We keep hearing from pickup owners who leave a camera, a wallet or papers in the truck and have only the armrest to hide them under. I want a lock box that drops into the centre console of one truck model. Plan on 4,000 a year. The console gives you a ledge recess of 210 x 200 mm and, inside it, a well 178 mm deep: 195 x 180 mm at the mouth, 166 x 180 at the floor. Two M6 floor bolts stand 118 mm apart on the lengthwise centreline. The armrest closes 40 mm above the ledge. The phone lead (5 mm, plug 12 x 7) comes over the right-hand end, 59 mm to the near side of centre. It has to reach inside with the lid shut, and its slack needs a place to lie.

I want 3.5 litres of clear room and no more than 4.5 kg. Owners don't want to carry anything to open it. They pick their own code from at least 500 and can change it, and there has to be a way in when they forget it. It must open after a winter parked at -30 °C, and live with 70 °C in summer. Shut, it takes a 500 N pull on the lock or its grip and a 2 N m twist without the code, with no edge you can lift with a screwdriver. The lid opens at least 80 degrees, lifts with under 15 N, stays put from 30 degrees up, and doesn't rattle. It needn't be waterproof.

Making cost should stay under $70, tooling spread over three years. We'd like to use the lock on our other boxes, which have the usual 19 mm cam-lock hole with 16 mm flats. We have machining, welding, punching, laser cutting, folding and painting here, and the usual outside suppliers for castings, forgings, mouldings, springs, rubber, heat treatment, plating and fasteners.

The designer's answer:

**What the console and the thief ask for**

The console fixes the outside. The free choices are the lid's holding points, the lock's layout and how the box is built. Three load cases matter: 500 N up on the shut lid, 2 N m on the knob with a wrong code, and the lid's own weight when it is left half open.

**Decisions**

1. **A tapered box hung from a flange.** The flange is 205 x 196 mm and lies on the ledge. The body is 190 mm long under the flange and 160 mm at the floor, so it follows the well. Both bolts are reached from inside only. Between mat and latch the room is about 170 x 168 x 147 mm, or 4.2 litres.

2. **2 mm mild steel.** It is cheap, and our own shop can cut, fold, weld and paint it. The sheet pieces weigh about 3.2 kg of the 3.8 kg total. In 3 mm sheet the box would weigh about 5.4 kg, over the limit.

3. **Folded and welded, not drawn.** A drawn tub needs press tools that 4,000 boxes a year of one model would have to repay. Laser, press brake and MIG need none, which serves the $70. The floor is a separate plate on the walls' feet. Until it goes in, a gap of 96 mm between the feet gives access to the latch from below.

4. **A hinge inside the lid's edge.** Outside knuckles could be cut or driven out. Here a 6 mm rod lies 12.5 mm in from the lid's left edge and 12.5 mm down. The lid's rounded corner swings 15.6 mm from the rod; the flange's lower edge is 18.3 mm away, so it passes.

5. **Three latches, with the load on two bars.**
   - A single cam at the right is simplest. With 500 N at the lock it would carry 500 x 116.5 / 154 = 378 N, 37.5 mm from its spindle. Across the flats of a 6 mm tail (section modulus 17 mm3) that is about 840 MPa. A thicker steel tail could carry it, but the near and far edges would still be free to lift.
   - So the cam also drives two bars under lips on the frame, each overlapping by 6 mm. The worst pull is at the near end of the lock: 500 x 127.5 / 154 = 414 N on the near bar. With 14 mm from guide to lip and a section of 12.7 x 3 mm at the slot, that gives 414 x 14 / 19 = 305 MPa. The bars are therefore S355.
   - The cam's tongue stands 0.5 mm under its strike, so the bars load first.
   - The locked cranks stand past dead centre, 15 degrees off the line of the bars. Pushing a bar's tip inwards turns the cam towards its stop, not open.

6. **Foam against rattle.** Two pads under the lid are squeezed 1.5 mm. The bars' bevels drop 1.8 mm, enough to catch the lips and draw the lid down. The lid can go 1.2 mm lower still, which takes up welding error.

7. **Dials and a key, no battery.** A keypad depends on a battery that has stood all winter. Two dials give only 100 codes; three give 1,000. For a forgotten code, a standard seven-pin tubular key goes in the middle of the knob, so the lid needs no second lock.

8. **Dials lying beside the knob.** Stacked on the knob's axis, three dials at 10.2 mm pitch take 30.6 mm and the knob about 12 mm more, which is over the 40 mm. Laid flat, the lock stands 30 mm above the lid, or 32 mm above the ledge.

9. **A blunt nose that blocks the knob.** A sprung shaft rests its V nose in the barrel. It must retreat 1.5 mm before the knob turns. Each dial turns a sleeve whose shoulder stops a lug on the shaft unless its gate is in line. The V's flanks lie 60 degrees from the shaft's axis, so with the code set the knob pushes the nose out. Pressing a button slides the sleeves 2.4 mm out of the dials' teeth, and the dials can then be turned to a new code.

10. **Seven drivers tie knob to cam.** They cross the joint between the knob's pin seat and the spindle. Seven 1.5 mm brass pins have 12.4 mm2; at about 210 MPa and 5 mm radius they shear at 13 N m. The key brings all the joints into one plane, and the spindle turns while the knob stays locked.

11. **A friction stay.** Two disc springs press a slotted link with about 85 N between nylon washers. At a friction of 0.2 that gives 2 x 0.2 x 85 = 34 N. At 15 degrees, on a 26 mm lever, it holds 0.9 N m against about 0.7 N m from the lid. The end of the slot stops the lid at 95 degrees.

12. **A tray for the lead.** A slot in the flange with a 9 mm deep channel under it holds the slack. A hole of 10 x 21 mm in its floor lets the plug into the box. The same channel carries the foam pads, and its underside is the cam's strike.

**How each family is made**

- Flange, walls, panels, channel, lid, floor and pull tab: 2 mm sheet, laser cut, folded where needed, 80 µm of powder. One thickness, with reliefs at the ends of bends. The pull tab alone is S700MC. The usual least inside radius for that steel is 1.5 times the thickness, 3 mm here, and the tab's is 2 mm, so its sheet must be bought with a guaranteed bend radius of 2 mm or less.
- Cam, bars and stay: 3 mm S355, laser cut, tumbled, zinc plated. The stop washer is 2 mm DC01, the clamp strip 6 mm S235.
- Housing, knob, barrel, bushing, dials, sleeves: zinc die castings, with draft. Threads and the barrel's bore are cut afterwards. The lock's use on other boxes helps to repay these dies.
- Locking shaft: 420 stainless, metal injection moulded and hardened to 48 HRC. I estimate about $2 each with its tool, against about $11 milled.
- Cover: moulded ABS.
- Spindle, pin seat, pins, button: turned brass. Guide posts and stay boss: turned steel.
- Pivot rivets: cold headed. Hinge rod: cut and headed from 6 mm rod.
- Detent spring: formed strip. Coil springs: wound wire. Mat and pads: cut from sheet.
- Bought: keys, screws, nuts, washers, disc springs, E-clip, blind rivets, cross pin.

**Order of assembly**

1. Weld channel, walls and panels under the flange, with the stay's boss on the far panel; weld the guide posts in the lid. Drill the feet's rivet holes in one jig. Coat box and lid, then stick on the pads.
2. Load springs and drivers into the pin seat, add spindle and key pins, slide on the barrel, drive the cross pin and fit the knob, which shuts the pin in.
3. Thread spring, sleeves and dials on the shaft at 0-0-0 and lay them greased in the housing with the button.
4. Fit bushing and cylinder, then the cover with its detent spring.
5. Clamp tab and lock on the lid with the bushing's nut and an M4 screw from inside, then slip on the stop washer.
6. Hang the lid on its rod and fit the clip.
7. Fit cam, bars and stay. Tighten the stay's nut until the lid stands at 15 degrees.
8. Tilt the floor plate in between the feet and rivet it from below. Mat, clamp strip and keys can go in with it or through the lid. The strip lies loose in the mat until the console's right bolt clamps it.

**Check against the brief**

- Console fit: met but for the depth. Flange 205 x 196 mm; body 190 x 175.5 mm over the hinge rod's ends; 32 mm above the ledge, against 40; bolt slots 118 mm apart. The body is 178 mm deep, just as the well is, so a welding error can lift the flange off the ledge. The walls and side panels must be shortened by that error.
- Room: met, 4.2 litres below the latch against 3.5. The shut stay hangs lower, close beside the far panel.
- Mass: met, 3.8 kg against 4.5.
- 500 N pull: the bars hold by calculation, 305 MPa against 355. So does the grip: 13 mm out from the lock, its 2 mm sheet sees 500 x 13 / 13.3 = 490 MPa. That would bend S235 up, so the grip is S700MC, which yields at 700. The right wall's foot might bend under a bare bolt head: its bolt takes about 425 N, which makes 334 MPa if only 40 mm of its width works. So that bolt clamps a steel strip 6 mm thick and 80 mm long, laid along the foot in a cut-out of the mat: even a pull on the grip, 500 x 130 / 118 = 551 N, then makes 551 x 21 / 53.3 = 217 MPa against 235. The strip takes up 6 mm of the bolt's length; whether enough thread is left must be measured in the truck. Lid skin, welds and that foot are to be tested. So is the cam's share once the bars flex: I allow 60 N, and the brass tail bends at roughly 135 N on the tongue.
- 2 N m without the code: to be tested. I estimate 3 N m or more. The zinc sleeves set the limit, and pliers will beat them.
- No edge to lift: held on all four sides; to be tested with a screwdriver.
- Codes: met, 1,000 against 500, changeable. A dial let go between two digits can stay there and block the knob until it is nudged.
- Forgotten code: met by the key, once the owner has taken it out: both are packed in the box. Its pin bores sit closer to the seat's edges than usual, because the standard key and the spindle leave no more room.
- Opening angle: met, 95 degrees against 80.
- Lifting force: about 13 N at a friction of 0.2; at 0.3 it passes 15 N, and the stay's nut must be eased until the lid only just stands at 15 degrees. To be tested, with the hold at 30 degrees.
- Rattle, -30 °C and 70 °C: to be tested.
- Lead: met, the 12 x 7 mm plug passes the hole. Its hole is also an opening into the locked box. The buyer has yet to say if he accepts that; if not, it needs a cover that closes round the lead.
- Lock on other boxes: it fits the 19 mm hole, but those lids need one more 4.8 mm hole for the M4 screw. Whether they may have it is still to be asked.
- $70: not costed. Laser-cut sheet, the moulded shaft and the bought key and fasteners serve it. Pieces, labour and tooling spread over 12,000 boxes must be added up before release.

design.py (build123d, millimetres) builds the pieces and their assembly, and ends with product, the parts list, where each made piece names the folder of its shop programs. Part 1 of 2:

FILE: design.py
"""Console lock box: a welded steel insert whose lid carries a three-dial lock with key override."""
from math import atan2, cos, degrees, hypot, radians, sin, tan

from build123d import *


# Box
T, BEND_R, HEIGHT = 2, 2, 180  # sheet, inside bend radius, top face
TOP_LEFT, TOP_RIGHT, TOP_Y, TOP_END_Y, TOP_CURVE_X, TOP_CORNER = -94, 111, 98, 93, 62, 2.5
OPEN_X, OPEN_Y, LIP_Y = 81, 81, 76  # the opening, the ends of its reliefs, the faces of its lips
SLOT_LEFT, SLOT_RIGHT, SLOT_FAR, SLOT_CORNER = 86.5, 102, 48.5, 1.5
CABLE_X, CABLE_FAR, CABLE_NEAR = 90, -49, -68.5
NOTCH_X, NOTCH_Y, NICK, NICK_R = 105, 20, (111.5, 39), 2.2
WALL_Y, WALL_H, WALL_R = 84, HEIGHT - T, 4
LEFT_X, LEFT_LEAN, RIGHT_X, RIGHT_LEAN = -86.5, 5, 103, 4.5  # outer faces under the flange
LEFT_FOOT, RIGHT_FOOT = LEFT_X + WALL_H * tan(radians(LEFT_LEAN)), RIGHT_X - WALL_H * tan(radians(RIGHT_LEAN))
FOOT, BOLT_IN, BOLT_SLOT, FOOT_SLOT = 32, 21, (16, 7), (16, 10)  # for the console's own two M6 floor bolts; the feet's slots allow for the welding
BOLTS = [(LEFT_FOOT + BOLT_IN, 0), (RIGHT_FOOT - BOLT_IN, 0)]
FLOOR_RIVETS, POP_HOLE, POP_HEAD = [(x, y) for x, _ in BOLTS for y in (-60, 60)], 3.5, 5.8  # 3.2 mm blind rivets with 90 degree heads
FLOOR_X, FLOOR_SIZE = (LEFT_FOOT + RIGHT_FOOT) / 2, (RIGHT_FOOT - LEFT_FOOT - 2 * (T + WALL_R + 1), 2 * WALL_Y - 3)
MAT_T, MAT_CORNER, MAT_HOLES = 4, 5, [(8, at) for at in FLOOR_RIVETS] + [(20, BOLTS[0])]  # thicker than the rivets stand
CLAMP_STRIP = (20, 80, 6)  # width, length and thickness; the right bolt clamps it on the floor plate
CHANNEL_DEPTH = 9
CHANNEL_X, CHANNEL_ENDS = 81.5, (CABLE_NEAR - 10.5, SLOT_FAR + 2.5)  # outer faces of its web and end walls
LEDGE_X, LEDGE_Y, PAD = 68, (28, 46), (7, 16, 8.5)  # two ledges of the channel carry the lid on foam pads, which the latch squeezes
OVERTRAVEL = 1.2  # the lid can be drawn so far down before its edge meets the ledges

# Lid, hinge and stay
LID_X, LID_Y, LID_R = 78.5, 73.5, 3
LID_SWING = 95
HINGE_X, HINGE_Z, ROD_D, ROD_HEAD, LIP_HOLE = -66, -12.5, 6, (10, 1.5), 7.5  # concealed hinge
ROD_L, ROD_CHAMFER, CLIP_Z, CLIP_GROOVE = 2 * (WALL_Y + T) + 2, 0.8, T + 0.5, (5, 0.75)  # for an E-clip DIN 6799 5
EAR_X, EAR_DEPTH, LID_DEPTH, LIP_DEPTH = -8, 21, 13, 14.8  # lips and lid edges are deeper at the hinge
STAY_PIVOT, STAY_POST, STAY_W = (35, 0), (70, -14), 14  # x and z from the hinge
STAY_BOSS, STUD_D, STUD_L, STUD_PLAIN, THIN_T, EDGE_CORNER = (20, 12.5), 5, 15.5, 5.5, 1, 3
DISC_SPRING, DISC_SET = (5.2, 10, 0.4, 0.7), 0.08  # DIN 2093 B 10: bore, outside, thickness, height; the locknut sets two to about 85 N

# Three-point latch
LOCK_X, LOCK_Y = 50.5, 9.5
LATCH_T, CAM_Z, CAM_REACH, CAM_W, CAM_TURN = 3, -14.5, 40, 20, 90  # the pads press the bars on the lips; under a pull the cam bears too
CRANK_R, CRANK_ANGLE, CRANK_W = 14, 105, 13  # the locked bars stand 15 degrees past dead centre
BAR_W, BAR_EYE, BAR_TIP, BAR_LEAD, GUIDE_Y, PIVOT_HOLE = 18, 12, 82, (1.8, 25), 63, 5.3
RIVET_D, RIVET_TAIL, RIVET_GRIP, RIVET_HEAD, RIVET_SET = 5, 4, 3.4, (8.5, 1.1), (6, 1.2)
SHOULDER_L, NYLON_T = 6, 1.2
BAR_Z, STAY_Y = CAM_Z - RIVET_GRIP, WALL_Y - STAY_BOSS[1] - NYLON_T
POST = (10, -T - BAR_Z + NYLON_T - SHOULDER_L)  # each bar lies on the washer on its screw's head

# Lock: z from the housing's back, the dials toward -y. Nose, barrel, sleeves and detent run in lock grease.
DECK_Z, RING_Z, KNOB_Z, LOCK_TOP = 14.5, 18, 26.5, 30
CASE_LEFT, CASE_RIGHT, CASE_END, CASE_CORNER, CASE_SLOPE = -16.8, 13.3, -60, 6, 6.5
RING_R, RING_BULGE, RING_TOP_R, EDGE_R = 17, (16.2, 10), 14.7, 0.8
ARROW_Y, MARK_X, MARK_Y, MARK_SIZE, PANEL_X, PANEL_END, ENGRAVED = -52.5, 8, -18.2, (4.3, 5.2), -11.2, -56.6, 0.25
CASE_WALL, CASE_DRAFT, ROOF_Z, COVER_T, REBATE = 2.2, 3, 13.3, 2, 1.3
GATE_X, GATE_PAD = -7, (7.6, 1.1)  # an upright flat at the foot of the end wall, where the die's gate is trimmed
BORE_R, LEDGE_Z, SEAT_Z, CORE_POCKET = 12.1, 3.5, 16.8, (-11.6, -10.8)
COVER_SCREWS, TAP_DEPTH, DRILL_DEPTH, BOSS = [(-11.3, -17), (7.9, -54.2)], 7, 8.5, 3.2  # M2.5, one at each end of the cover
TAIL_SCREW, TAIL_TAP, TAIL_DRILL, TAIL_BOSS = (-10.3, -53.5), 9.5, 11, 4  # an M4 screw from inside the lid keeps the lock from being twisted
BUSH_D, BUSH_AF = 19, 16  # M19 x 1 with flats, for the standard cam lock hole
BUSH_HEAD, BUSH_TOP, BUSH_THREAD, BUSH_END, STOP_R, STOP_ARC = 22.4, 6.3, -1, CAM_Z + LATCH_T + T + 0.3, (6.5, 8.9), 45
TAB_T, TAB_W, TAB_RING, TAB_BENDS, TAB_H, TAB_TIP, TAB_ROUND = T, 20, 25, (19.6, 24.7), 14, 35, 9.5
AXIS_Z, DIAL_PITCH, DIGITS, DIAL_R, DIAL_W, WINDOW_W, NOTCH_R, NOTCH_DEPTH = 9, 10.2, 10, 7.6, 4.8, 11.8, 1.3, 0.7
DIALS_Y = [-24.5 - i * DIAL_PITCH for i in range(3)]
SLEEVE_D, GATE_R, GATE_W, RESET, CRADLE_Y = 8, 3.3, 2.5, 2.4, -4
TOOTH_R, TOOTH_W, TOOTH_L, TOOTH_POINT, RIDGE_Z, RIDGE_L = 4.8, 1.3, 2, 0.6, 0.1, 0.8
LUG_ROOM, LUG_L, LUG_W, LUG_TOP, LUG_PLAY, PILOT = 3.4, 2.7, 2, 3, 0.3, (6.4, 3)
SHAFT_D, NOSE_W, NOSE_H, NOSE_BACK, COLLAR_Y = 3.2, 6, 4.5, -15.3, -16.3
VEE_DEPTH, VEE_FLAT, VEE_ANGLE = 1.5, 1, 60  # flanks so flat that the nose is cammed out even when dry
SHAFT_SPRING = (0.6, 7.8, COLLAR_Y - DIALS_Y[0])  # wire, outside, fitted length
BUTTON_D, BUTTON_COLLAR, BUTTON_END, BUTTON_BORE, BUTTON_DEPTH = 5.5, 7, -62.4, 3.35, 5.5
STACK_END = DIALS_Y[-1] - DIAL_PITCH
BUTTON_SEAT = CASE_END + CASE_WALL + (AXIS_Z + BUTTON_COLLAR / 2) * tan(radians(CASE_DRAFT))
LEAF_T, LEAF_R, LEAF_W, LEAF_X, LEAF_CLAMP, LEAF_ROOT = 0.2, 0.8, 4.4, -14.2, -11.2, -8.6
PEG_D, PEGS = 1.6, [((LEAF_X + LEAF_CLAMP) / 2, y + DIAL_PITCH / 2) for y in DIALS_Y[1:]]
KNOB_R, WAIST_R, FACE_R, KNOB_RIBS = 13, 10.5, 9.5, 40
BARREL_R, BARREL_BORE, BARREL_END, BARREL_TAPER = 9.5, 13.4, 7.2, 0.3
KNOB_KEY = (2.4, 0.5)  # width and depth of the knob's two keyways, which leave the barrel 2 mm of wall
VEE_TOP = AXIS_Z + NOSE_H / 2 + 0.75  # the barrel's recess ends just over the nose
DRAWN_IN = BARREL_TAPER * (KNOB_Z - AXIS_Z - NOSE_H / 2) / (KNOB_Z - BARREL_END)  # the barrel's draft, down to the nose
NOSE_TIP = BARREL_R - VEE_DEPTH - DRAWN_IN + 0.02
SHAFT_LIFT = BARREL_R - DRAWN_IN - NOSE_TIP

# Cylinder for the standard 7-pin tubular key, 9.6 outside with a bore of 7.9
KEYWAY_D, POST_D, KEY_ANGLE, KEY_NOTCH, POST_NOTCH = 10, 7.7, 225, 2.2, 2
LIP_Z, DISC_Z, SHEAR_Z, WELL_Z, DISC_D, STEM_D = 28.3, 25.5, 20.3, 8.3, BARREL_BORE - 0.2, 6.5
STEP_Z, STEP_D = DISC_Z + 0.15, 11.9  # the disc's thrust face in the barrel
PIN_D, PIN_HOLE, PIN_CIRCLE, PIN_STACK = 1.5, 1.6, 5, 13  # key pin and driver together are equally long in each bore
PINS = {"Short pin": 6, "Middle pin": 6.5, "Long pin": 7}  # each length serves as key pin and as driver
KEY_CUTS = [1, 2, 1.5, 1, 2, 1.5, 1.5]  # how far the key presses each pin
PIN_ANGLES = [KEY_ANGLE + 45 * i for i in range(1, 8)]
PIN_SPRING = (0.15, 1.4, LIP_Z - PIN_STACK - WELL_Z)
SEAT_D, SEAT_COLLAR, SEAT_BORE, SEAT_ENDS = DISC_D + 0.1, 15, 6.6, (BUSH_TOP + 0.1, SHEAR_Z - 0.03)
CROSS_Z, CROSS_D, CROSS_L, CROSS_GRIP = 17, 2, 4, 1.7  # a spring pin in a blind hole, shut in by the knob
CROSS_PIN = Pos(0, 0, CROSS_Z) * Rot(0, 0, KEY_ANGLE) * Pos(SEAT_D / 2 - CROSS_GRIP, 0, 0) * Rot(0, 90, 0)
TAIL_Z = CAM_Z + LATCH_T + T
TAIL_D, TAIL_AF, TAIL_THREAD, TAIL_END, CENTRE_HOLE = 6, 4.6, TAIL_Z - 4, TAIL_Z - 15, 1.6  # M6 with two flats
KEY_R, KEY_BORE, KEY_TUBE, KEY_BOW = 4.8, 7.9, 14, (20, 22, 2.5)
KEY_LUG = (2.7, 1.8, LIP_Z - DISC_Z - 0.1)  # under the barrel's lip it holds the turned key at its depth

LOW = (Align.CENTER, Align.CENTER, Align.MIN)
CUT = Mode.SUBTRACT


def polar(r, angle):
    return r * cos(radians(angle)), r * sin(radians(angle))


def drafted(top, z_top, bottom, z_bottom):
    """The solid between two like sections."""
    with BuildPart() as p:
        for section, z in ((top, z_top), (bottom, z_bottom)):
            with BuildSketch(Plane.XY.offset(z)):
                add(section)
        loft(ruled=True)
    return p.part


def span(x0, x1, y0, y1, r=0):
    """A rectangle between four edges."""
    with BuildSketch() as s:
        with Locations(((x0 + x1) / 2, (y0 + y1) / 2)):
            Rectangle(abs(x1 - x0), abs(y1 - y0))
        if r:
            fillet(s.vertices(), r)
    return s.sketch


def strip(points, radius, t=T):
    """The section of a bent sheet, which lies to the left of the path; radius is the path's own."""
    with BuildSketch() as s:
        with BuildLine():
            FilletPolyline(*points, radius=radius)
            offset(amount=t, side=Side.LEFT)
        make_face()
    return s.sketch


def double_d(d, af):
    with BuildSketch() as s:
        Circle(d / 2)
        Rectangle(af, d + 1, mode=Mode.INTERSECT)
    return s.sketch


def sector(r0, r1, start):
    with BuildSketch() as s:
        Polygon((0, 0), polar(2 * r1, start), polar(2 * r1, start + STOP_ARC), align=None)
        Circle(r1, mode=Mode.INTERSECT)
        Circle(r0, mode=CUT)
    return s.sketch


def turned(*profile):
    """A round piece about z, from its (radius, z) corners."""
    with BuildPart() as p:
        with BuildSketch(Plane.XZ):
            with BuildLine():
                Polyline(*profile, close=True)
            make_face()
        revolve(axis=Axis.Z)
    return p.part


def drilled(d, depth):
    """The room that a 118 degree drill leaves, from z = 0 up."""
    return turned((0, 0), (d / 2, 0), (d / 2, depth), (0, depth + 0.3 * d))


def make_ring(bore, outside, length):
    return turned((bore / 2, 0), (outside / 2, 0), (outside / 2, length), (bore / 2, length))


def make_spring(wire, outside, length):
    return make_ring(outside - 2 * wire, outside, length)


def round_lower_corners(p, depth):
    """The free corners of edges that are bent down, which a hand passes."""
    across = p.edges().filter_by(Axis.Y)
    fillet(across.group_by(Axis.Z)[0] + across.filter_by_position(Axis.Z, -depth - 0.1, 0.1 - depth).group_by(Axis.X)[-1], EDGE_CORNER)


def make_top_flange():
    with BuildPart() as p:
        with BuildSketch() as plan:
            with BuildLine():
                Polyline((TOP_CURVE_X, -TOP_Y), (TOP_LEFT, -TOP_Y), (TOP_LEFT, TOP_Y), (TOP_CURVE_X, TOP_Y))
                for s in (-1, 1):
                    TangentArc((TOP_CURVE_X, s * TOP_Y), (TOP_RIGHT, s * TOP_END_Y), tangent=(1, 0))
                Line((TOP_RIGHT, -TOP_END_Y), (TOP_RIGHT, TOP_END_Y))
            make_face()
            add(span(NOTCH_X, TOP_RIGHT, -NOTCH_Y, NOTCH_Y), mode=CUT)
            add(span(SLOT_LEFT, SLOT_RIGHT, CABLE_NEAR, SLOT_FAR), mode=CUT)
            add(span(SLOT_LEFT, TOP_RIGHT, CABLE_NEAR, CABLE_FAR), mode=CUT)
            fillet([v for v in plan.vertices() if v.X in (TOP_LEFT, TOP_RIGHT)], TOP_CORNER)
            fillet([v for v in plan.vertices() if v.X in (SLOT_LEFT, SLOT_RIGHT, NOTCH_X)], SLOT_CORNER)
            with Locations(NICK):
                Circle(NICK_R, mode=CUT)
            Rectangle(2 * OPEN_X, 2 * OPEN_Y, mode=CUT)
        extrude(amount=-T)
        with BuildSketch(Plane.YZ):
            add(strip([(OPEN_Y, 0), (LIP_Y, 0), (LIP_Y, -EAR_DEPTH)], BEND_R + T))
            mirror(about=Plane.YZ)
        extrude(amount=OPEN_X - T, both=True)
        with BuildSketch(Plane.XZ):
            add(span(EAR_X, TOP_RIGHT, -LIP_DEPTH, -2 * EAR_DEPTH, 2))
            with Locations((HINGE_X, HINGE_Z)):
                Circle(LIP_HOLE / 2)
        extrude(amount=OPEN_Y, both=True, mode=CUT)
        round_lower_corners(p, LIP_DEPTH)
    return p.part


def foot_slot(at):
    with BuildPart() as p:
        with BuildSketch(), Locations(at):
            SlotOverall(*FOOT_SLOT, rotation=90)
        extrude(amount=T)
    return p.part


def left_blank():
    with BuildPart() as p:
        with BuildSketch(Plane.XZ):
            add(strip([(LEFT_X, WALL_H - T * sin(radians(LEFT_LEAN))), (LEFT_FOOT, 0), (LEFT_FOOT + FOOT, 0)], WALL_R + T))
        extrude(amount=WALL_Y, both=True)
        add(foot_slot(BOLTS[0]), mode=CUT)
    return p.part


def right_blank():
    with BuildPart() as p:
        with BuildSketch(Plane.XZ):
            add(strip([(RIGHT_FOOT - FOOT, 0), (RIGHT_FOOT, 0), (RIGHT_X, WALL_H - T * sin(radians(RIGHT_LEAN)))], WALL_R + T))
        extrude(amount=WALL_Y, both=True)
        add(foot_slot(BOLTS[1]), mode=CUT)
        with BuildSketch(Plane((RIGHT_X, 0, WALL_H), (0, 1, 0), (cos(radians(RIGHT_LEAN)), 0, -sin(radians(RIGHT_LEAN))))):
            add(span(CABLE_NEAR, CABLE_FAR, T - CHANNEL_DEPTH, T, 1))  # cable outlet
        extrude(amount=2 * T, both=True, mode=CUT)
    return p.part


def drilled_wall(blank):
    # The four rivet holes are drilled in one jig once the box is welded
    r, head = POP_HOLE / 2, POP_HEAD / 2
    with BuildPart() as p:
        add(blank)
        with Locations(FLOOR_RIVETS):
            add(turned((0, 0), (head, 0), (r, head - r), (r, T), (0, T)), mode=CUT)
    return p.part


def make_left_wall():
    return drilled_wall(left_blank())


def make_right_wall():
    return drilled_wall(right_blank())


def make_side_panel():
    with BuildPart() as p:
        with BuildSketch() as s:
            Polygon((LEFT_FOOT, 0), (RIGHT_FOOT, 0), (RIGHT_X, WALL_H), (LEFT_X, WALL_H), align=None)
            fillet(s.vertices().group_by(Axis.Y)[0], WALL_R + T)
            with Locations((HINGE_X, HEIGHT + HINGE_Z)):
                Circle(ROD_D / 2 + 0.2, mode=CUT)
        extrude(amount=T)
    return p.part


def make_channel():
    """The tray under the slot, with a hole for a cable; its underside is the cam's strike."""
    under, start = -CHANNEL_DEPTH - T, CHANNEL_X + BEND_R + T
    right = RIGHT_X - CHANNEL_DEPTH * tan(radians(RIGHT_LEAN)) - T - 0.02
    web, (near, far) = LEDGE_Y[0] - T, CHANNEL_ENDS
    with BuildPart() as p:
        with BuildSketch(Plane.XY.offset(under)) as floor:
            add(span(start, right, CABLE_NEAR - 3, LEDGE_Y[1] + 1))
            add(span(CABLE_X, TOP_RIGHT, CABLE_NEAR, CABLE_FAR + T, SLOT_CORNER), mode=CUT)
            for s in (-1, 1):
                add(span(LEDGE_X, start, s * LEDGE_Y[0], s * LEDGE_Y[1]))
                add(span(LEDGE_X, start + 1, s * web, s * LEDGE_Y[0]), mode=CUT)  # bend relief
            fillet(floor.vertices().group_by(Axis.X)[0], 2)
        extrude(amount=T)
        with BuildSketch(Plane.XZ):
            add(strip([(CHANNEL_X, -T), (CHANNEL_X, under), (start + 1, under)], BEND_R + T))
        extrude(amount=web, both=True)
        with BuildSketch(Plane.YZ.offset(start)):
            add(strip([(LEDGE_Y[1], under), (far, under), (far, -T)], BEND_R + T))
            add(strip([(near, -T), (near, under), (CABLE_NEAR - 2, under)], BEND_R + T))
        extrude(amount=right - start)
    return p.part


def make_floor_plate():
    # Riveted on the foot flanges once the latch is fitted
    with BuildPart() as p:
        with BuildSketch():
            RectangleRounded(*FLOOR_SIZE, 3)
            with Locations([(x - FLOOR_X, y) for x, y in BOLTS]):
                SlotOverall(*BOLT_SLOT, rotation=90, mode=CUT)
            with Locations([(x - FLOOR_X, y) for x, y in FLOOR_RIVETS]):
                Circle(POP_HOLE / 2 + 0.1, mode=CUT)
        extrude(amount=T)
    return p.part


def make_mat():
    with BuildPart() as p:
        with BuildSketch():
            RectangleRounded(*FLOOR_SIZE, MAT_CORNER)
            with Locations((BOLTS[1][0] - FLOOR_X, 0)):  # room for the clamp strip
                RectangleRounded(CLAMP_STRIP[0] + 1, CLAMP_STRIP[1] + 1, 2, mode=CUT)
            for d, (x, y) in MAT_HOLES:
                with Locations((x - FLOOR_X, y)):
                    Circle(d / 2, mode=CUT)
        extrude(amount=MAT_T)
    return p.part


def make_clamp_strip():
    # Spreads the right bolt's pull along the wall's foot
    width, length, thick = CLAMP_STRIP
    with BuildPart() as p:
        with BuildSketch():
            RectangleRounded(width, length, 2)
            SlotOverall(*BOLT_SLOT, rotation=90, mode=CUT)
        extrude(amount=thick)
    return p.part


def make_pad():
    # Drawn at its free height
    with BuildPart() as p:
        Box(*PAD, align=LOW)
    return p.part


def make_lid():
    # The four corner reliefs stay open
    edge = LID_R + T
    with BuildPart() as p:
        with BuildSketch(Plane.YZ):
            add(strip([(LID_Y, -EAR_DEPTH), (LID_Y, 0), (-LID_Y, 0), (-LID_Y, -EAR_DEPTH)], edge))
        extrude(amount=LID_X - edge, both=True)
        with BuildSketch(Plane.XZ):
            add(strip([(LID_X, -CHANNEL_DEPTH), (LID_X, 0), (-LID_X, 0), (-LID_X, -CHANNEL_DEPTH)], edge))
        extrude(amount=LID_Y - edge, both=True)
        for y in (-LID_Y, LID_Y - T):  # the long edges run on into the corners
            with BuildSketch(Plane.XZ.offset(-y)):
                add(span(1.5 - LID_X, LID_X - 1.5, -EAR_DEPTH, -edge))
            extrude(amount=-T)
        with BuildSketch(Plane.XZ):
            add(span(EAR_X, TOP_RIGHT, -LID_DEPTH, -2 * EAR_DEPTH, 2))
            with Locations((HINGE_X, HINGE_Z)):
                Circle(ROD_D / 2 + 0.25)
        extrude(amount=LID_Y, both=True, mode=CUT)
        round_lower_corners(p, LID_DEPTH)
        with BuildSketch(Plane.YZ):  # the right edge is cut back over the ledges
            for s in (-1, 1):
                add(span(s * (LEDGE_Y[0] - 2), s * (LEDGE_Y[1] + 2), OVERTRAVEL - CHANNEL_DEPTH, -LID_DEPTH, 1))
        extrude(amount=LID_X, mode=CUT)
        with BuildSketch(Plane.XZ), Locations((HINGE_X + STAY_PIVOT[0], HINGE_Z + STAY_PIVOT[1])):
            Circle(PIVOT_HOLE / 2 + 0.1)
        extrude(amount=-LID_Y, mode=CUT)
        with BuildSketch(), Locations((LOCK_X, LOCK_Y)):
            add(double_d(BUSH_D + 0.4, BUSH_AF + 0.3))
            with Locations(TAIL_SCREW):
                Circle(2.4)
        extrude(amount=-T, mode=CUT)
    return p.part

def make_hinge_rod():
    # Its head lies on the near panel, and an E-clip inside that panel keeps it in
    r, head, root, clip_end = ROD_D / 2, ROD_HEAD[0] / 2, CLIP_GROOVE[0] / 2, CLIP_Z + CLIP_GROOVE[1]
    return turned((0, -ROD_HEAD[1]), (head - ROD_CHAMFER, -ROD_HEAD[1]), (head, ROD_CHAMFER - ROD_HEAD[1]), (head, 0), (r, 0),
                  (r, CLIP_Z), (root, CLIP_Z), (root, clip_end), (r, clip_end), (r, ROD_L - ROD_CHAMFER), (r - ROD_CHAMFER, ROD_L), (0, ROD_L))


def crank(side, turn=0):
    """Where a bar's rivet stands on the lid; side is 1 for the far bar, -1 for the near one."""
    x, y = polar(side * CRANK_R, CRANK_ANGLE - turn)
    return Vector(LOCK_X + x, LOCK_Y + y)


def guide(side):
    return Vector(crank(side).X, side * GUIDE_Y)


def stay_reach(swing):
    x, z = polar(STAY_PIVOT[0], swing)
    return hypot(STAY_POST[0] - x, STAY_POST[1] - z)

def slotted_link(outline, eye, slot_from, slot_to):
    with BuildPart() as p:
        with BuildSketch():
            add(outline)
            Circle(eye / 2, mode=CUT)
            with Locations(((slot_from + slot_to) / 2, 0)):
                SlotCenterToCenter(slot_to - slot_from, PIVOT_HOLE, mode=CUT)
        extrude(amount=LATCH_T)
    return p.part


def bar_length(side):
    return BAR_TIP - side * crank(side).Y


def bar_blank(side):
    locked, drawn = [(guide(side) - crank(side, turn)).length for turn in (0, CAM_TURN)]
    half = [(-BAR_EYE / 2, BAR_EYE / 2), (BAR_EYE / 2, BAR_EYE / 2), (locked - 5, BAR_W / 2), (bar_length(side), BAR_W / 2)]
    with BuildSketch() as s:
        Polygon(*[(x, -y) for x, y in half], *reversed(half), align=None)
        ends = s.vertices().group_by(Axis.X)
        fillet(ends[0] + ends[-1], BAR_EYE / 2 - 1)
    return slotted_link(s.sketch, PIVOT_HOLE, locked - 1, drawn + 0.5)


def make_bar(side):
    # A bevel leads the tip under the flange's lip
    tip, (drop, angle) = bar_length(side), BAR_LEAD
    with BuildPart() as p:
        add(bar_blank(side))
        with BuildSketch(Plane.XZ):
            Polygon((tip, LATCH_T - drop), (tip, LATCH_T), (tip - drop / tan(radians(angle)), LATCH_T), align=None)
        extrude(amount=BAR_W, both=True, mode=CUT)
    return p.part


def make_far_bar():
    return make_bar(1)


def make_near_bar():
    return make_bar(-1)


def make_stay():
    # The far end of the slot stops the lid just past upright
    end = stay_reach(LID_SWING) - (PIVOT_HOLE - RIVET_D) / 2
    half = STAY_W / 2
    return slotted_link(span(-half, end + half + 1, -half, half, half - 1), RIVET_TAIL + 0.1, stay_reach(0) - 1.5, end)


def make_cam():
    # The tongue swings under the channel; its two ears drive the bars
    with BuildPart() as p:
        with BuildSketch() as s:
            add(span(-CAM_W / 2, CAM_REACH, -CAM_W / 2, CAM_W / 2, 4))
            SlotCenterToCenter(2 * CRANK_R, CRANK_W, rotation=CRANK_ANGLE)
            with PolarLocations(CRANK_R, 2, CRANK_ANGLE):
                Circle(RIVET_TAIL / 2 + 0.05, mode=CUT)
            add(double_d(TAIL_D + 0.2, TAIL_AF + 0.15), mode=CUT)
        extrude(amount=LATCH_T)
    return p.part


def make_stop_washer():
    # Its two ears take the bushing's lug between them, with a quarter turn to spare
    with BuildPart() as p:
        with BuildSketch():
            Circle(STOP_R[0] - 0.3)
            for start in (90 - 1.5 * STOP_ARC, 90 + STOP_ARC / 2 + CAM_TURN):
                add(sector(4, STOP_R[1], start))
            add(double_d(TAIL_D + 0.2, TAIL_AF + 0.15), mode=CUT)
        extrude(amount=T)
    return p.part


def rivet_profile():
    return [(0, -RIVET_GRIP - RIVET_HEAD[1]), (RIVET_HEAD[0] / 2 - 0.5, -RIVET_GRIP - RIVET_HEAD[1]), (RIVET_HEAD[0] / 2, -RIVET_GRIP - 0.6),
            (RIVET_HEAD[0] / 2, -RIVET_GRIP), (RIVET_D / 2, -RIVET_GRIP), (RIVET_D / 2, 0), (RIVET_TAIL / 2, 0)]


def make_rivet():
    # A shoulder rivet, as set: the pivot of a bar or of the stay
    r, top = RIVET_SET[0] / 2, LATCH_T + RIVET_SET[1]
    return turned(*rivet_profile(), (RIVET_TAIL / 2, LATCH_T), (r, LATCH_T), (r, top - 0.5), (r - 0.5, top), (0, top))


def make_post():
    # Tapped M4 for the shoulder screw that guides a bar
    r, length = POST[0] / 2, POST[1]
    return turned((2, 0), (r, 0), (r, length - 0.3), (r - 0.3, length), (2, length))


def make_stay_boss():
    # The stay slides on its M5 stud, under a locknut; its wide foot spreads the stop's load into the panel
    r, length, stud = STAY_BOSS[0] / 2, STAY_BOSS[1], STUD_D / 2
    return turned((0, 0), (r, 0), (r, length - 0.3), (r - 0.3, length), (stud, length), (stud, length + STUD_L - 0.6), (stud - 0.6, length + STUD_L), (0, length + STUD_L))


def make_pull_tab():
    with BuildPart() as p:
        with BuildSketch(Plane.XZ):
            with BuildLine():
                FilletPolyline((-TAB_RING, 0), (TAB_BENDS[0], 0), (TAB_BENDS[1], TAB_H - TAB_T), (TAB_TIP, TAB_H - TAB_T), radius=(2 + TAB_T, 4))
                offset(amount=TAB_T, side=Side.LEFT)
            make_face()
        extrude(amount=TAB_RING, both=True)
        with BuildSketch(Plane.XY.offset(-1)):
            add(span(-TAB_W / 4, TAB_TIP - 0.1, -TAB_W / 2, TAB_W / 2, TAB_ROUND))
            Circle(TAB_RING / 2)
            add(double_d(BUSH_D + 0.4, BUSH_AF + 0.3), mode=CUT)
        extrude(amount=2 * TAB_H, mode=Mode.INTERSECT)
    return p.part


def boss_corner(at, reach):
    """A screw boss, which fills the corner of the dial chamber that it stands in."""
    (x, y), out_x, out_y = at, (1 if at[0] > 0 else -1), (1 if at[1] > DIALS_Y[1] else -1)
    return span(x - out_x * reach, x + out_x * 20, y - out_y * reach, y + out_y * 20, 2)


def case_outline(inset):
    """The dial chamber, seen from the back."""
    with BuildSketch() as s:
        add(span(CASE_LEFT + inset, CASE_RIGHT - inset, CASE_END + inset, -6, CASE_CORNER - inset))
        add(span(CASE_LEFT, CASE_RIGHT, -10, 0), mode=CUT)
        Circle(13.2 + inset / 2, mode=CUT)
        add(boss_corner(TAIL_SCREW, TAIL_BOSS + inset - CASE_WALL), mode=CUT)
    return s.sketch


def button_slot(width, top):
    with BuildSketch() as s:
        Polygon((-width / 2 - 0.2, 0), (width / 2 + 0.2, 0), (width / 2, top), (-width / 2, top), align=None)
    return s.sketch


def housing_outside():
    with BuildPart() as p:
        with BuildSketch():
            add(span(CASE_LEFT, CASE_RIGHT, CASE_END, CASE_CORNER, CASE_CORNER))
            add(span(CASE_LEFT, CASE_RIGHT, -1, CASE_CORNER), mode=CUT)
        extrude(amount=DECK_Z, taper=CASE_SLOPE)
        fillet(p.edges().group_by(Axis.Z)[-1].sort_by(Axis.Y)[:-1], EDGE_R)
        with BuildSketch(Plane.XZ) as ring:
            with BuildLine():
                ThreePointArc((RING_R, 0), RING_BULGE, (RING_TOP_R, RING_Z))
                Polyline((RING_TOP_R, RING_Z), (0, RING_Z), (0, 0), (RING_R, 0))
            make_face()
            fillet(ring.vertices().group_by(Axis.Y)[-1].sort_by(Axis.X)[-1], EDGE_R)
        revolve(axis=Axis.Z)
        add(turned((0, LEDGE_Z), (BORE_R - 0.7, LEDGE_Z), (BORE_R, SEAT_Z), (KNOB_R + 0.3, SEAT_Z), (KNOB_R + 0.35, RING_Z), (0, RING_Z)), mode=CUT)
    return p.part


def dial_chamber():
    with BuildPart() as p:
        with BuildSketch():
            add(case_outline(CASE_WALL))
            for at in COVER_SCREWS:
                add(boss_corner(at, BOSS), mode=CUT)
            for y in DIALS_Y:  # a rib clamps the root of each arm of the detent spring
                add(span(2 * CASE_LEFT, LEAF_CLAMP, y - 0.7, y + 0.7), mode=CUT)
        extrude(amount=ROOF_Z, taper=CASE_DRAFT)
        fillet(p.edges().group_by(Axis.Z)[-1], 0.4)
    return p.part


def padlock_mark(opened):
    """A sunk field, in which a padlock stands."""
    with BuildSketch() as s:
        RectangleRounded(*MARK_SIZE, 0.4)
        add(span(-1.2, 1.2, -2, 1, 1), mode=CUT)
        add(span(-0.6, 0.6, -1.4, 1, 0.5))
        if opened:
            add(span(-1.5, 0, -0.8, 0))
        add(span(-1.5, 1.5, -0.2, 2, 0.3), mode=CUT)
    return s.sketch


def housing_casting():
    with BuildPart() as p:
        add(housing_outside())
        with Locations((GATE_X, CASE_END + 0.5)):
            Box(GATE_PAD[0], 1, GATE_PAD[1], align=LOW)
        add(dial_chamber(), mode=CUT)
        with Locations(CORE_POCKET):  # thins the corner between ring and screw boss
            Cone(2, 1.4, ROOF_Z - 1.3, align=LOW, mode=CUT)
        with BuildSketch():
            add(case_outline(REBATE))
        extrude(amount=COVER_T, mode=CUT)
        with BuildSketch():
            add(span(CASE_LEFT + CASE_WALL, 0, DIALS_Y[-1] - LEAF_W / 2, DIALS_Y[0] + LEAF_W / 2))
        extrude(amount=COVER_T + LEAF_T, mode=CUT)
        with BuildSketch():  # room for the pull tab
            Circle(TAB_RING / 2 + 0.15)
            add(span(0, RING_R, -TAB_W / 2 - 0.2, TAB_W / 2 + 0.2))
        extrude(amount=TAB_T, mode=CUT)
        with BuildSketch():
            add(double_d(BUSH_D + 0.2, BUSH_AF + 0.2))
        extrude(amount=LEDGE_Z, mode=CUT)
        with BuildSketch(Plane.XZ.offset(BUSH_AF / 2)):  # guide for the shaft's nose
            add(button_slot(NOSE_W + 0.2, AXIS_Z + NOSE_H / 2 + 0.1))
        extrude(amount=8, mode=CUT)
        with BuildSketch(Plane.XZ.offset(-CASE_END)):
            add(button_slot(BUTTON_D + 0.2, AXIS_Z))
            with Locations((0, AXIS_Z)):
                Circle(BUTTON_D / 2 + 0.1)
        extrude(amount=-4, mode=CUT)
        with BuildSketch(Plane.XY.offset(DECK_Z)), Locations([(0, y) for y in DIALS_Y]):
            RectangleRounded(WINDOW_W, DIAL_W + 0.4, 0.4)
        extrude(amount=ROOF_Z - DECK_Z, mode=CUT)
        with Locations([(0, y, AXIS_Z) for y in DIALS_Y]):
            Cylinder(DIAL_R + 0.1, DIAL_W + 0.4, rotation=(90, 0, 0), mode=CUT)
        with BuildSketch(Plane.XY.offset(DECK_Z)):  # index line and arrow, the two end marks of the knob, the panel's edge
            add(span(-0.4, 0.4, DIALS_Y[-1], DIALS_Y[0]))
            with Locations((0, ARROW_Y)):
                RegularPolygon(1.7, 3, rotation=90)
            for x in (-MARK_X, MARK_X):
                with Locations((x, MARK_Y)):
                    add(padlock_mark(opened=x > 0))
            SlotArc(CenterArc((0, 0), -MARK_Y, 255, 30), 0.8)
            with BuildLine():
                FilletPolyline((PANEL_X, PANEL_X - 0.4), (PANEL_X, PANEL_END), (PANEL_X / 2, PANEL_END), radius=3)
                offset(amount=0.35)
            make_face()
        extrude(amount=-ENGRAVED, mode=CUT)
    return p.part


def make_housing():
    with BuildPart() as p:
        add(housing_casting())
        with Locations(COVER_SCREWS):
            Cylinder(1.25, COVER_T + TAP_DEPTH, align=LOW, mode=CUT)
            add(drilled(2.05, COVER_T + DRILL_DEPTH), mode=CUT)
        with Locations(TAIL_SCREW):
            Cylinder(2, TAIL_TAP, align=LOW, mode=CUT)
            add(drilled(3.3, TAIL_DRILL), mode=CUT)
    return p.part


def make_cover():
    # Closes the dial chamber, and carries shaft, sleeves, button and detent spring; the lid backs it
    with BuildPart() as p:
        with BuildSketch():
            add(case_outline(REBATE + 0.15))
        extrude(amount=COVER_T)
        with BuildSketch():  # saddles under the shaft's nose and under the button
            add(span(-NOSE_W / 2, NOSE_W / 2, NOSE_BACK, -13))
        extrude(amount=AXIS_Z - NOSE_H / 2 - 0.1, taper=1)
        with BuildSketch():
            add(span(-BUTTON_D / 2 - 0.15, BUTTON_D / 2 + 0.15, CASE_END + 0.9, BUTTON_SEAT - 0.05))
        extrude(amount=AXIS_Z - 1.8, taper=1)
        with Locations((0, BUTTON_SEAT, AXIS_Z)):
            Cylinder(BUTTON_D / 2 + 0.1, 6, rotation=(90, 0, 0), mode=CUT)
        with BuildSketch(), Locations([(0, y + CRADLE_Y) for y in DIALS_Y]):  # a cradle for each sleeve
            Rectangle(SLEEVE_D + 2.6, 1.6)
        extrude(amount=AXIS_Z - 0.8, taper=1)
        with Locations([(0, y + CRADLE_Y, AXIS_Z) for y in DIALS_Y]):
            Cylinder(SLEEVE_D / 2 + 0.06, 2, rotation=(90, 0, 0), mode=CUT)
        with Locations([(0, y, AXIS_Z) for y in DIALS_Y]):
            Cylinder(DIAL_R + 0.1, DIAL_W + 0.4, rotation=(90, 0, 0), mode=CUT)
        with Locations(PEGS):
            Cylinder(PEG_D / 2, COVER_T + 1.2, align=LOW)
        with Locations(COVER_SCREWS):
            add(turned((0, 0), (2.85, 0), (1.4, 1.45), (1.4, COVER_T), (0, COVER_T)), mode=CUT)
    return p.part


def make_detent_spring():
    # One arm for each dial; its nose lies in a notch of the rim
    nose = (NOTCH_DEPTH - DIAL_R + 0.3, AXIS_Z - COVER_T)
    with BuildPart() as p:
        with BuildSketch(Plane.XZ):
            add(strip([(LEAF_X, 0), (LEAF_ROOT, 0), (nose[0] - 1.6, nose[1] - 1.9), nose, (nose[0] - 1.4, nose[1] + 1.7)], LEAF_R + LEAF_T, LEAF_T))
        extrude(amount=DIAL_PITCH + LEAF_W / 2, both=True)
        with BuildSketch(Plane.XY.offset(-1)), GridLocations(1, DIAL_PITCH, 1, 2):
            add(span(LEAF_CLAMP, 0, (LEAF_W - DIAL_PITCH) / 2, (DIAL_PITCH - LEAF_W) / 2, 0.3))
        extrude(amount=ROOF_Z, mode=CUT)
        with Locations([(x, y - DIALS_Y[1]) for x, y in PEGS]):
            Cylinder(PEG_D / 2 + 0.05, 1, mode=CUT)
    return p.part


def make_dial():
    # Ten faces and notches outside; inside, a recess in which the sleeve's teeth turn free, and ten pockets with ridges between them that lead the teeth in
    inner, outer, half = SLEEVE_D / 2 - 0.5, TOOTH_R + 0.25, TOOTH_W / 2 + 0.15
    pocket = span(inner, outer, -half, half)
    with BuildSketch() as mouth:
        Polygon(*[(r, s * (r * tan(radians(180 / DIGITS)) - 0.1)) for r, s in ((inner, -1), (outer, -1), (outer, 1), (inner, 1))], align=None)
    with BuildPart() as p:
        with BuildSketch():
            RegularPolygon(DIAL_R, DIGITS)
            with PolarLocations(DIAL_R + NOTCH_R - NOTCH_DEPTH, DIGITS):
                Circle(NOTCH_R, mode=CUT)
            Circle(SLEEVE_D / 2 + 0.08, mode=CUT)
        extrude(amount=DIAL_W / 2, both=True)
        add(turned((0, RIDGE_Z), (outer + 0.3, RIDGE_Z), (outer + 0.4, DIAL_W / 2), (0, DIAL_W / 2)), mode=CUT)
        with PolarLocations(0, DIGITS, 90):
            add(drafted(mouth.sketch, RIDGE_Z, pocket, RIDGE_Z - RIDGE_L), mode=CUT)
            add(drafted(pocket, RIDGE_Z - RIDGE_L, span(inner, outer - 0.05, 0.05 - half, half - 0.05), -DIAL_W / 2), mode=CUT)
    return p.part


def make_sleeve():
    # It turns free round the shaft's lug, which passes its shoulder only through the gate; its five teeth are pointed
    r, bore, straight = SLEEVE_D / 2, SHAFT_D / 2 + 0.06, TOOTH_POINT - TOOTH_L
    flank = [(TOOTH_W / 2, 0), (TOOTH_W / 2, straight), (0.15, -TOOTH_L)]
    with BuildPart() as tooth:
        with BuildSketch(Plane.YZ.offset(TOOTH_R)):
            Polygon(*[(-y, z) for y, z in flank], *reversed(flank), align=None)
        extrude(amount=r - 0.3 - TOOTH_R)
    with BuildPart() as gate:
        add(drafted(span(-GATE_W / 2, GATE_W / 2, -r, 0), -LUG_ROOM, span(0.1 - GATE_W / 2, GATE_W / 2 - 0.1, -r, 0), -DIAL_PITCH))
        add(turned((0, -LUG_ROOM), (GATE_R, -LUG_ROOM), (GATE_R - 0.08, -DIAL_PITCH), (0, -DIAL_PITCH)), mode=Mode.INTERSECT)
    with BuildPart() as p:
        add(turned((GATE_R + 0.05, 0), (r, 0), (r, straight), (r - 0.12, -DIAL_PITCH), (bore, -DIAL_PITCH), (bore + 0.08, -LUG_ROOM), (GATE_R, -LUG_ROOM)))
        with PolarLocations(0, DIGITS // 2, 90):
            add(tooth.part)
        add(gate.part, mode=CUT)
    return p.part


def vee(tip, back, width=NOSE_W):
    """The blunt V of the shaft's nose, open toward -y."""
    flank = [(VEE_FLAT / 2, -tip), (width / 2, -tip - (width - VEE_FLAT) / 2 / tan(radians(VEE_ANGLE))), (width / 2, back)]
    with BuildSketch() as s:
        Polygon(*[(-x, y) for x, y in flank], *reversed(flank), align=None)
    return s.sketch


def make_shaft():
    # The nose locks the barrel; each lug stands before one sleeve's shoulder
    with BuildPart() as p:
        with BuildSketch():
            add(vee(NOSE_TIP, NOSE_BACK))
        extrude(amount=NOSE_H / 2, both=True)
        with BuildSketch(Plane.XZ.offset(-NOSE_BACK)):
            Circle(SLEEVE_D / 2)
        extrude(amount=NOSE_BACK - COLLAR_Y)
        with BuildSketch(Plane.XZ.offset(-COLLAR_Y)):  # centres the spring
            Circle(PILOT[0] / 2)
        extrude(amount=PILOT[1])
        with BuildSketch(Plane.XZ.offset(-COLLAR_Y)):
            Circle(SHAFT_D / 2)
        extrude(amount=COLLAR_Y - STACK_END + BUTTON_DEPTH - RESET)
        chamfer(p.edges().group_by(Axis.Y)[0], 0.3)
        with BuildSketch(), Locations([(0, y - LUG_ROOM + LUG_PLAY + LUG_L / 2) for y in DIALS_Y]):
            Rectangle(LUG_W, LUG_L)
        extrude(amount=LUG_TOP)
    return p.part


def make_button():
    # Pushes the sleeves out of the dials' teeth to set a new code.
    r, collar, length = BUTTON_D / 2, STACK_END - BUTTON_SEAT, STACK_END - BUTTON_END
    with BuildPart() as p:
        add(turned((0, 0), (BUTTON_COLLAR / 2, 0), (BUTTON_COLLAR / 2, collar), (r, collar), (r, length - 0.5), (r - 0.5, length), (0, length)))
        Cylinder(BUTTON_BORE / 2, BUTTON_DEPTH, align=LOW, mode=CUT)
    return p.part


def barrel_shank(play=0):
    # A slim cone with two keyways for the knob, both off the track of the shaft's nose
    r, small, half = BARREL_R + play, BARREL_R + play - BARREL_TAPER, KNOB_KEY[0] / 2 - play
    ways = [span(-half - grow, half + grow, radius - KNOB_KEY[1], KNOB_R) for radius, grow in ((r, 0), (small, BARREL_TAPER))]
    with BuildPart() as p:
        add(turned((0, BARREL_END), (small, BARREL_END), (r, KNOB_Z), (0, KNOB_Z)))
        with PolarLocations(0, 2):
            add(drafted(ways[0], KNOB_Z, ways[1], BARREL_END), mode=CUT)
    return p.part


def barrel_casting(stock=0):
    floor, lip = BARREL_R - VEE_DEPTH, LIP_Z - stock
    with BuildPart() as recess:
        add(drafted(vee(floor, -KNOB_R), KNOB_Z, vee(floor - BARREL_TAPER, -KNOB_R), BARREL_END))
        split(bisect_by=Plane.XY.offset(VEE_TOP), keep=Keep.BOTTOM)
    with BuildPart() as p:
        add(turned((0, KNOB_Z), (WAIST_R, KNOB_Z), (WAIST_R, KNOB_Z + 0.6), (FACE_R, LOCK_TOP), (0, LOCK_TOP)))
        fillet(p.edges().group_by(Axis.Z)[-1], 0.5)
        add(barrel_shank())
        add(recess.part, mode=CUT)
        add(turned((0, BARREL_END), (BARREL_BORE / 2 - 0.3, BARREL_END), (STEP_D / 2 - 0.25, lip), (0, lip)), mode=CUT)
        if stock:
            extrude(p.faces().sort_by(Axis.Z)[0], amount=stock)
        with BuildSketch(Plane.XY.offset(lip)):  # keyway of the 7-pin tubular key
            Circle(KEYWAY_D / 2)
            with PolarLocations(KEYWAY_D / 2 - 0.15, 1, KEY_ANGLE):
                Rectangle(2, KEY_NOTCH)
        extrude(amount=LOCK_TOP - lip, mode=CUT)
    return p.part


def make_barrel():
    # End, thrust face and lip are turned in one set-up
    r, step = BARREL_BORE / 2, STEP_D / 2
    with BuildPart() as p:
        add(barrel_casting())
        add(turned((0, BARREL_END), (r + 0.2, BARREL_END), (r, BARREL_END + 0.2), (r, STEP_Z), (step, STEP_Z), (step, LIP_Z), (0, LIP_Z)), mode=CUT)
        with Locations(CROSS_PIN):
            Cylinder(CROSS_D / 2, 6, align=LOW, mode=CUT)
    return p.part

def make_knob():
    foot, spigot = RING_Z + 0.3, BORE_R - 0.1
    with BuildPart() as p:
        add(turned((0, DECK_Z), (spigot - 0.12, DECK_Z), (spigot, SEAT_Z), (KNOB_R, SEAT_Z), (KNOB_R, foot), (WAIST_R, KNOB_Z - 0.1), (0, KNOB_Z - 0.1)))
        add(barrel_shank(0.08), mode=CUT)
        with PolarLocations(0, KNOB_RIBS):
            add(drafted(span(WAIST_R - 0.1, RING_R, -0.6, 0.6), KNOB_Z, span(KNOB_R - 1, RING_R, -0.45, 0.45), foot + 0.5), mode=CUT)
    return p.part


def nose_groove():
    # Lets the bushing pass the shaft's nose on its way in
    return drafted(vee(NOSE_TIP - 0.2, -KNOB_R, NOSE_W + 0.3), BUSH_TOP, vee(NOSE_TIP - 0.5, -KNOB_R, NOSE_W + 0.8), BUSH_END)

def make_bushing(stock=0):
    # Clamps the lock to the lid, guides the spindle and carries the stop lug
    r = BUSH_D / 2
    with BuildPart() as p:
        with BuildSketch(Plane.XY.offset(LEDGE_Z)):
            Circle(BUSH_HEAD / 2)
        extrude(amount=BUSH_TOP - LEDGE_Z)
        add(turned((0, BUSH_END), (r + stock / 2, BUSH_END), (r + stock, LEDGE_Z), (0, LEDGE_Z)))
        with BuildSketch(Plane.XZ):  # two flats, with draft
            Polygon((BUSH_AF / 2 - 0.15, BUSH_END), (BUSH_D, BUSH_END), (BUSH_D, LEDGE_Z), (BUSH_AF / 2, LEDGE_Z), align=None)
            mirror(about=Plane.YZ)
        extrude(amount=BUSH_D, both=True, mode=CUT)
        add(nose_groove(), mode=CUT)
        with BuildSketch(Plane.XY.offset(BUSH_END)):
            add(sector(*STOP_R, 90 - STOP_ARC / 2))
        extrude(amount=0.2 - T)
        add(turned((0, BUSH_END), (STEM_D / 2 + 0.1, BUSH_END), (STEM_D / 2 + 0.1, BUSH_END + 2.5), (5, BUSH_END + 2.5), (5.4, BUSH_END + 3), (5.8, BUSH_TOP), (0, BUSH_TOP)), mode=CUT)
    return p.part


def spindle_profile():
    r, tail, disc, post = STEM_D / 2, TAIL_D / 2, DISC_D / 2, POST_D / 2
    return [(0, TAIL_END + CENTRE_HOLE), (CENTRE_HOLE * tan(radians(30)), TAIL_END), (tail - 0.7, TAIL_END), (tail, TAIL_END + 0.7), (tail, TAIL_Z), (r, TAIL_Z), (r, SHEAR_Z), (disc, SHEAR_Z),
            (disc, DISC_Z - 0.2), (disc - 0.2, DISC_Z), (post, DISC_Z), (post, LOCK_TOP - 0.3), (post - 0.3, LOCK_TOP), (0, LOCK_TOP)]


def make_spindle():
    with BuildPart() as p:
        add(turned(*spindle_profile()))
        with Locations([(*polar(PIN_CIRCLE, a), SHEAR_Z) for a in PIN_ANGLES]):
            Cylinder(PIN_HOLE / 2, DISC_Z - SHEAR_Z, align=LOW, mode=CUT)
        with BuildSketch(Plane.XY.offset(LOCK_TOP)), PolarLocations(POST_NOTCH + 2, 1, KEY_ANGLE):
            SlotOverall(4, 2)  # takes the key's lug
        extrude(amount=DISC_Z - LOCK_TOP, mode=CUT)
        with BuildSketch(Plane.XY.offset(TAIL_END)), GridLocations(TAIL_AF + 2, 1, 2, 1):
            Rectangle(2, TAIL_D)
        extrude(amount=TAIL_Z - TAIL_END, mode=CUT)
    return p.part


def make_pin_seat():
    # Holds drivers and springs. Its collar stops on the barrel's end, and the cross pin's hole is drilled through the barrel into the seat, both together
    r, collar, bore, (bottom, top) = SEAT_D / 2, SEAT_COLLAR / 2, SEAT_BORE / 2, SEAT_ENDS
    with BuildPart() as p:
        add(turned((bore, bottom), (collar, bottom), (collar, BARREL_END), (r, BARREL_END), (r, top - 0.3), (r - 0.3, top), (bore, top)))
        with Locations([Pos(*polar(PIN_CIRCLE, a), SHEAR_Z) * Rot(180, 0, 0) for a in PIN_ANGLES]):
            add(drilled(PIN_HOLE, SHEAR_Z - WELL_Z), mode=CUT)
        with Locations(CROSS_PIN * Pos(0, 0, CROSS_L) * Rot(180, 0, 0)):
            add(drilled(CROSS_D, CROSS_L), mode=CUT)
    return p.part


def make_pin(length):
    # Key pins and drivers
    r = PIN_D / 2
    return turned((0, 0), (r - 0.2, 0), (r, 0.2), (r, length - 0.2), (r - 0.2, length), (0, length))


def make_cross_pin():
    with BuildPart() as p:
        Cylinder(CROSS_D / 2, CROSS_L, align=LOW)
        chamfer(p.edges().filter_by(GeomType.CIRCLE), 0.45, 0.2)
        Hole(CROSS_D / 2 - 0.4)
        with Locations((0, -CROSS_D / 2)):
            Box(0.24, CROSS_D, CROSS_L, align=LOW, mode=CUT)
    return p.part


def make_key():
    # Its cuts bring every pin joint to the shear plane
    bore, (width, length, thick) = KEY_BORE / 2, KEY_BOW
    with BuildPart() as p:
        add(turned((bore, 0), (KEY_R, 0), (KEY_R, KEY_TUBE), (0, KEY_TUBE), (0, 9), (bore, 9)))
        for angle, cut in zip(PIN_ANGLES, KEY_CUTS):
            with PolarLocations(PIN_CIRCLE, 1, angle - KEY_ANGLE):
                Cylinder(1.15, LIP_Z - DISC_Z - cut, align=LOW, mode=CUT)
        with Locations(((bore + KEY_R) / 2, 0, 0)):  # the lug that turns the spindle, and runs under the barrel's lip
            Box(*KEY_LUG, align=LOW)
        with BuildSketch(Plane.XZ):
            add(span(-width / 2, width / 2, KEY_TUBE, KEY_TUBE + length, 5))
            with Locations((0, KEY_TUBE + length - 5)):
                Circle(2.2, mode=CUT)
        extrude(amount=thick / 2, both=True)
    return p.part


def make_nut(d, af, height, collar=0):
    with BuildPart() as p:
        with BuildSketch():
            RegularPolygon(af / 2, 6, major_radius=False)
        extrude(amount=height)
        if collar:
            add(turned((0, height), (0.47 * af, height), (0.4 * af, height + collar), (0, height + collar)))
        Hole(d / 2)
    return p.part


def make_shoulder_screw():
    with BuildPart() as p:
        add(turned((0, -8), (1.6, -8), (2, -7.6), (2, -2), (1.5, -2), (1.5, 0), (2.5, 0), (2.5, SHOULDER_L), (4.5, SHOULDER_L), (4.5, 10), (0, 10)))
        with BuildSketch(Plane.XY.offset(10)):
            RegularPolygon(1.25, 6, major_radius=False)
        extrude(amount=-2, mode=CUT)
    return p.part


def make_blind_rivet():
    return turned((0, 0), (POP_HEAD / 2, 0), (1.6, POP_HEAD / 2 - 1.6), (1.6, 2 * T), (2.4, 2 * T), (2.4, 2 * T + 1.3), (1.7, 2 * T + 3), (0, 2 * T + 3.3))


def make_disc_spring():
    bore, outside, thick, height = DISC_SPRING
    return turned((outside / 2, 0), (outside / 2, thick), (bore / 2, height), (bore / 2, height - thick))


def make_clip():
    with BuildPart() as p:
        add(make_ring(CLIP_GROOVE[0], 11, 0.7))
        with BuildSketch():
            add(span(0, 6, -2.05, 2.05))
        extrude(amount=1, mode=CUT)
    return p.part


def make_lock_screw():
    with BuildPart() as p:
        add(turned((0, -10), (1.55, -10), (2, -9.5), (2, 0), (3.8, 0), (3.8, 0.35), (3.45, 0.9), (1.55, 2.2), (0, 2.2)))
        with BuildSketch(Plane.XY.offset(2.2)):
            RegularPolygon(1.25, 6, major_radius=False)
        extrude(amount=-1.3, mode=CUT)
    return p.part


def make_cover_screw():
    with BuildPart() as p:
        add(turned((0, -8), (1, -8), (1.25, -7.75), (1.25, -1.55), (2.8, 0), (0, 0)))
        with BuildSketch():
            RegularPolygon(0.75, 6, major_radius=False)
        extrude(amount=-1.1, mode=CUT)
    return p.part


if __name__ == "__main__":
    top = Pos(0, 0, HEIGHT)
    lock = top * Pos(LOCK_X, LOCK_Y, 0)
    to_far, to_near, down = Rot(-90, 0, 0), Rot(90, 0, 0), Rot(180, 0, 0)
    hinge = top * Pos(HINGE_X, 0, HINGE_Z)
    stay_pivot = hinge * Pos(STAY_PIVOT[0], STAY_Y, STAY_PIVOT[1]) * to_near
    stay_angle = degrees(atan2(STAY_POST[1] - STAY_PIVOT[1], STAY_POST[0] - STAY_PIVOT[0]))
    posts = [top * Pos(guide(s)) * Pos(0, 0, -T) * down for s in (1, -1)]
    boss = hinge * Pos(STAY_POST[0], WALL_Y, STAY_POST[1]) * to_near
    rod, stud = hinge * Pos(0, -WALL_Y - T, 0) * to_far, boss * Pos(0, 0, STAY_BOSS[1])
    seats = [place * Pos(0, 0, POST[1]) for place in posts]
    on_head, on_stay = SHOULDER_L - NYLON_T, NYLON_T + LATCH_T
    washers = [seat * Pos(0, 0, z) for seat in seats for z in (on_head - LATCH_T - NYLON_T, on_head)] + [stud, stud * Pos(0, 0, on_stay)]
    disc_height = DISC_SPRING[3] - DISC_SET
    discs = stud * Pos(0, 0, on_stay + NYLON_T + THIN_T + disc_height)
    dials = [lock * Pos(0, y, AXIS_Z) * to_far for y in DIALS_Y]
    bores = [lock * Pos(*polar(PIN_CIRCLE, a), 0) for a in PIN_ANGLES]
    spring_top = LIP_Z - PIN_STACK
    key_pins = [(LIP_Z - SHEAR_Z - cut, bore * Pos(0, 0, SHEAR_Z + cut)) for cut, bore in zip(KEY_CUTS, bores)]
    drivers = [(SHEAR_Z + cut - spring_top, bore * Pos(0, 0, spring_top)) for cut, bore in zip(KEY_CUTS, bores)]

    def pins_of(name):
        return [place * make_pin(length) for length, place in key_pins + drivers if round(length, 1) == PINS[name]]

    key_tilt = degrees(atan2(KEY_R - KEY_BOW[2] / 2, KEY_BOW[1]))
    panel, rivet, post, screw = make_side_panel(), make_rivet(), make_post(), make_shoulder_screw()
    dial, sleeve, key, cover_screw = make_dial(), make_sleeve(), make_key(), make_cover_screw()
    assembly = Compound(children=[
        top * make_top_flange(),  # Top flange-1
        make_left_wall(),  # Left wall-1
        make_right_wall(),  # Right wall-1
        *[Pos(0, y, 0) * to_near * panel for y in (-WALL_Y, WALL_Y + T)],  # Side panel
        top * make_channel(),  # Channel-1
        Pos(FLOOR_X, 0, T) * make_floor_plate(),  # Floor plate-1
        *[Pos(x, y) * make_blind_rivet() for x, y in FLOOR_RIVETS],  # Blind rivet
        Pos(FLOOR_X, 0, 2 * T) * make_mat(),  # Mat-1
        Pos(BOLTS[1][0], 0, 2 * T) * make_clamp_strip(),  # Clamp strip-1
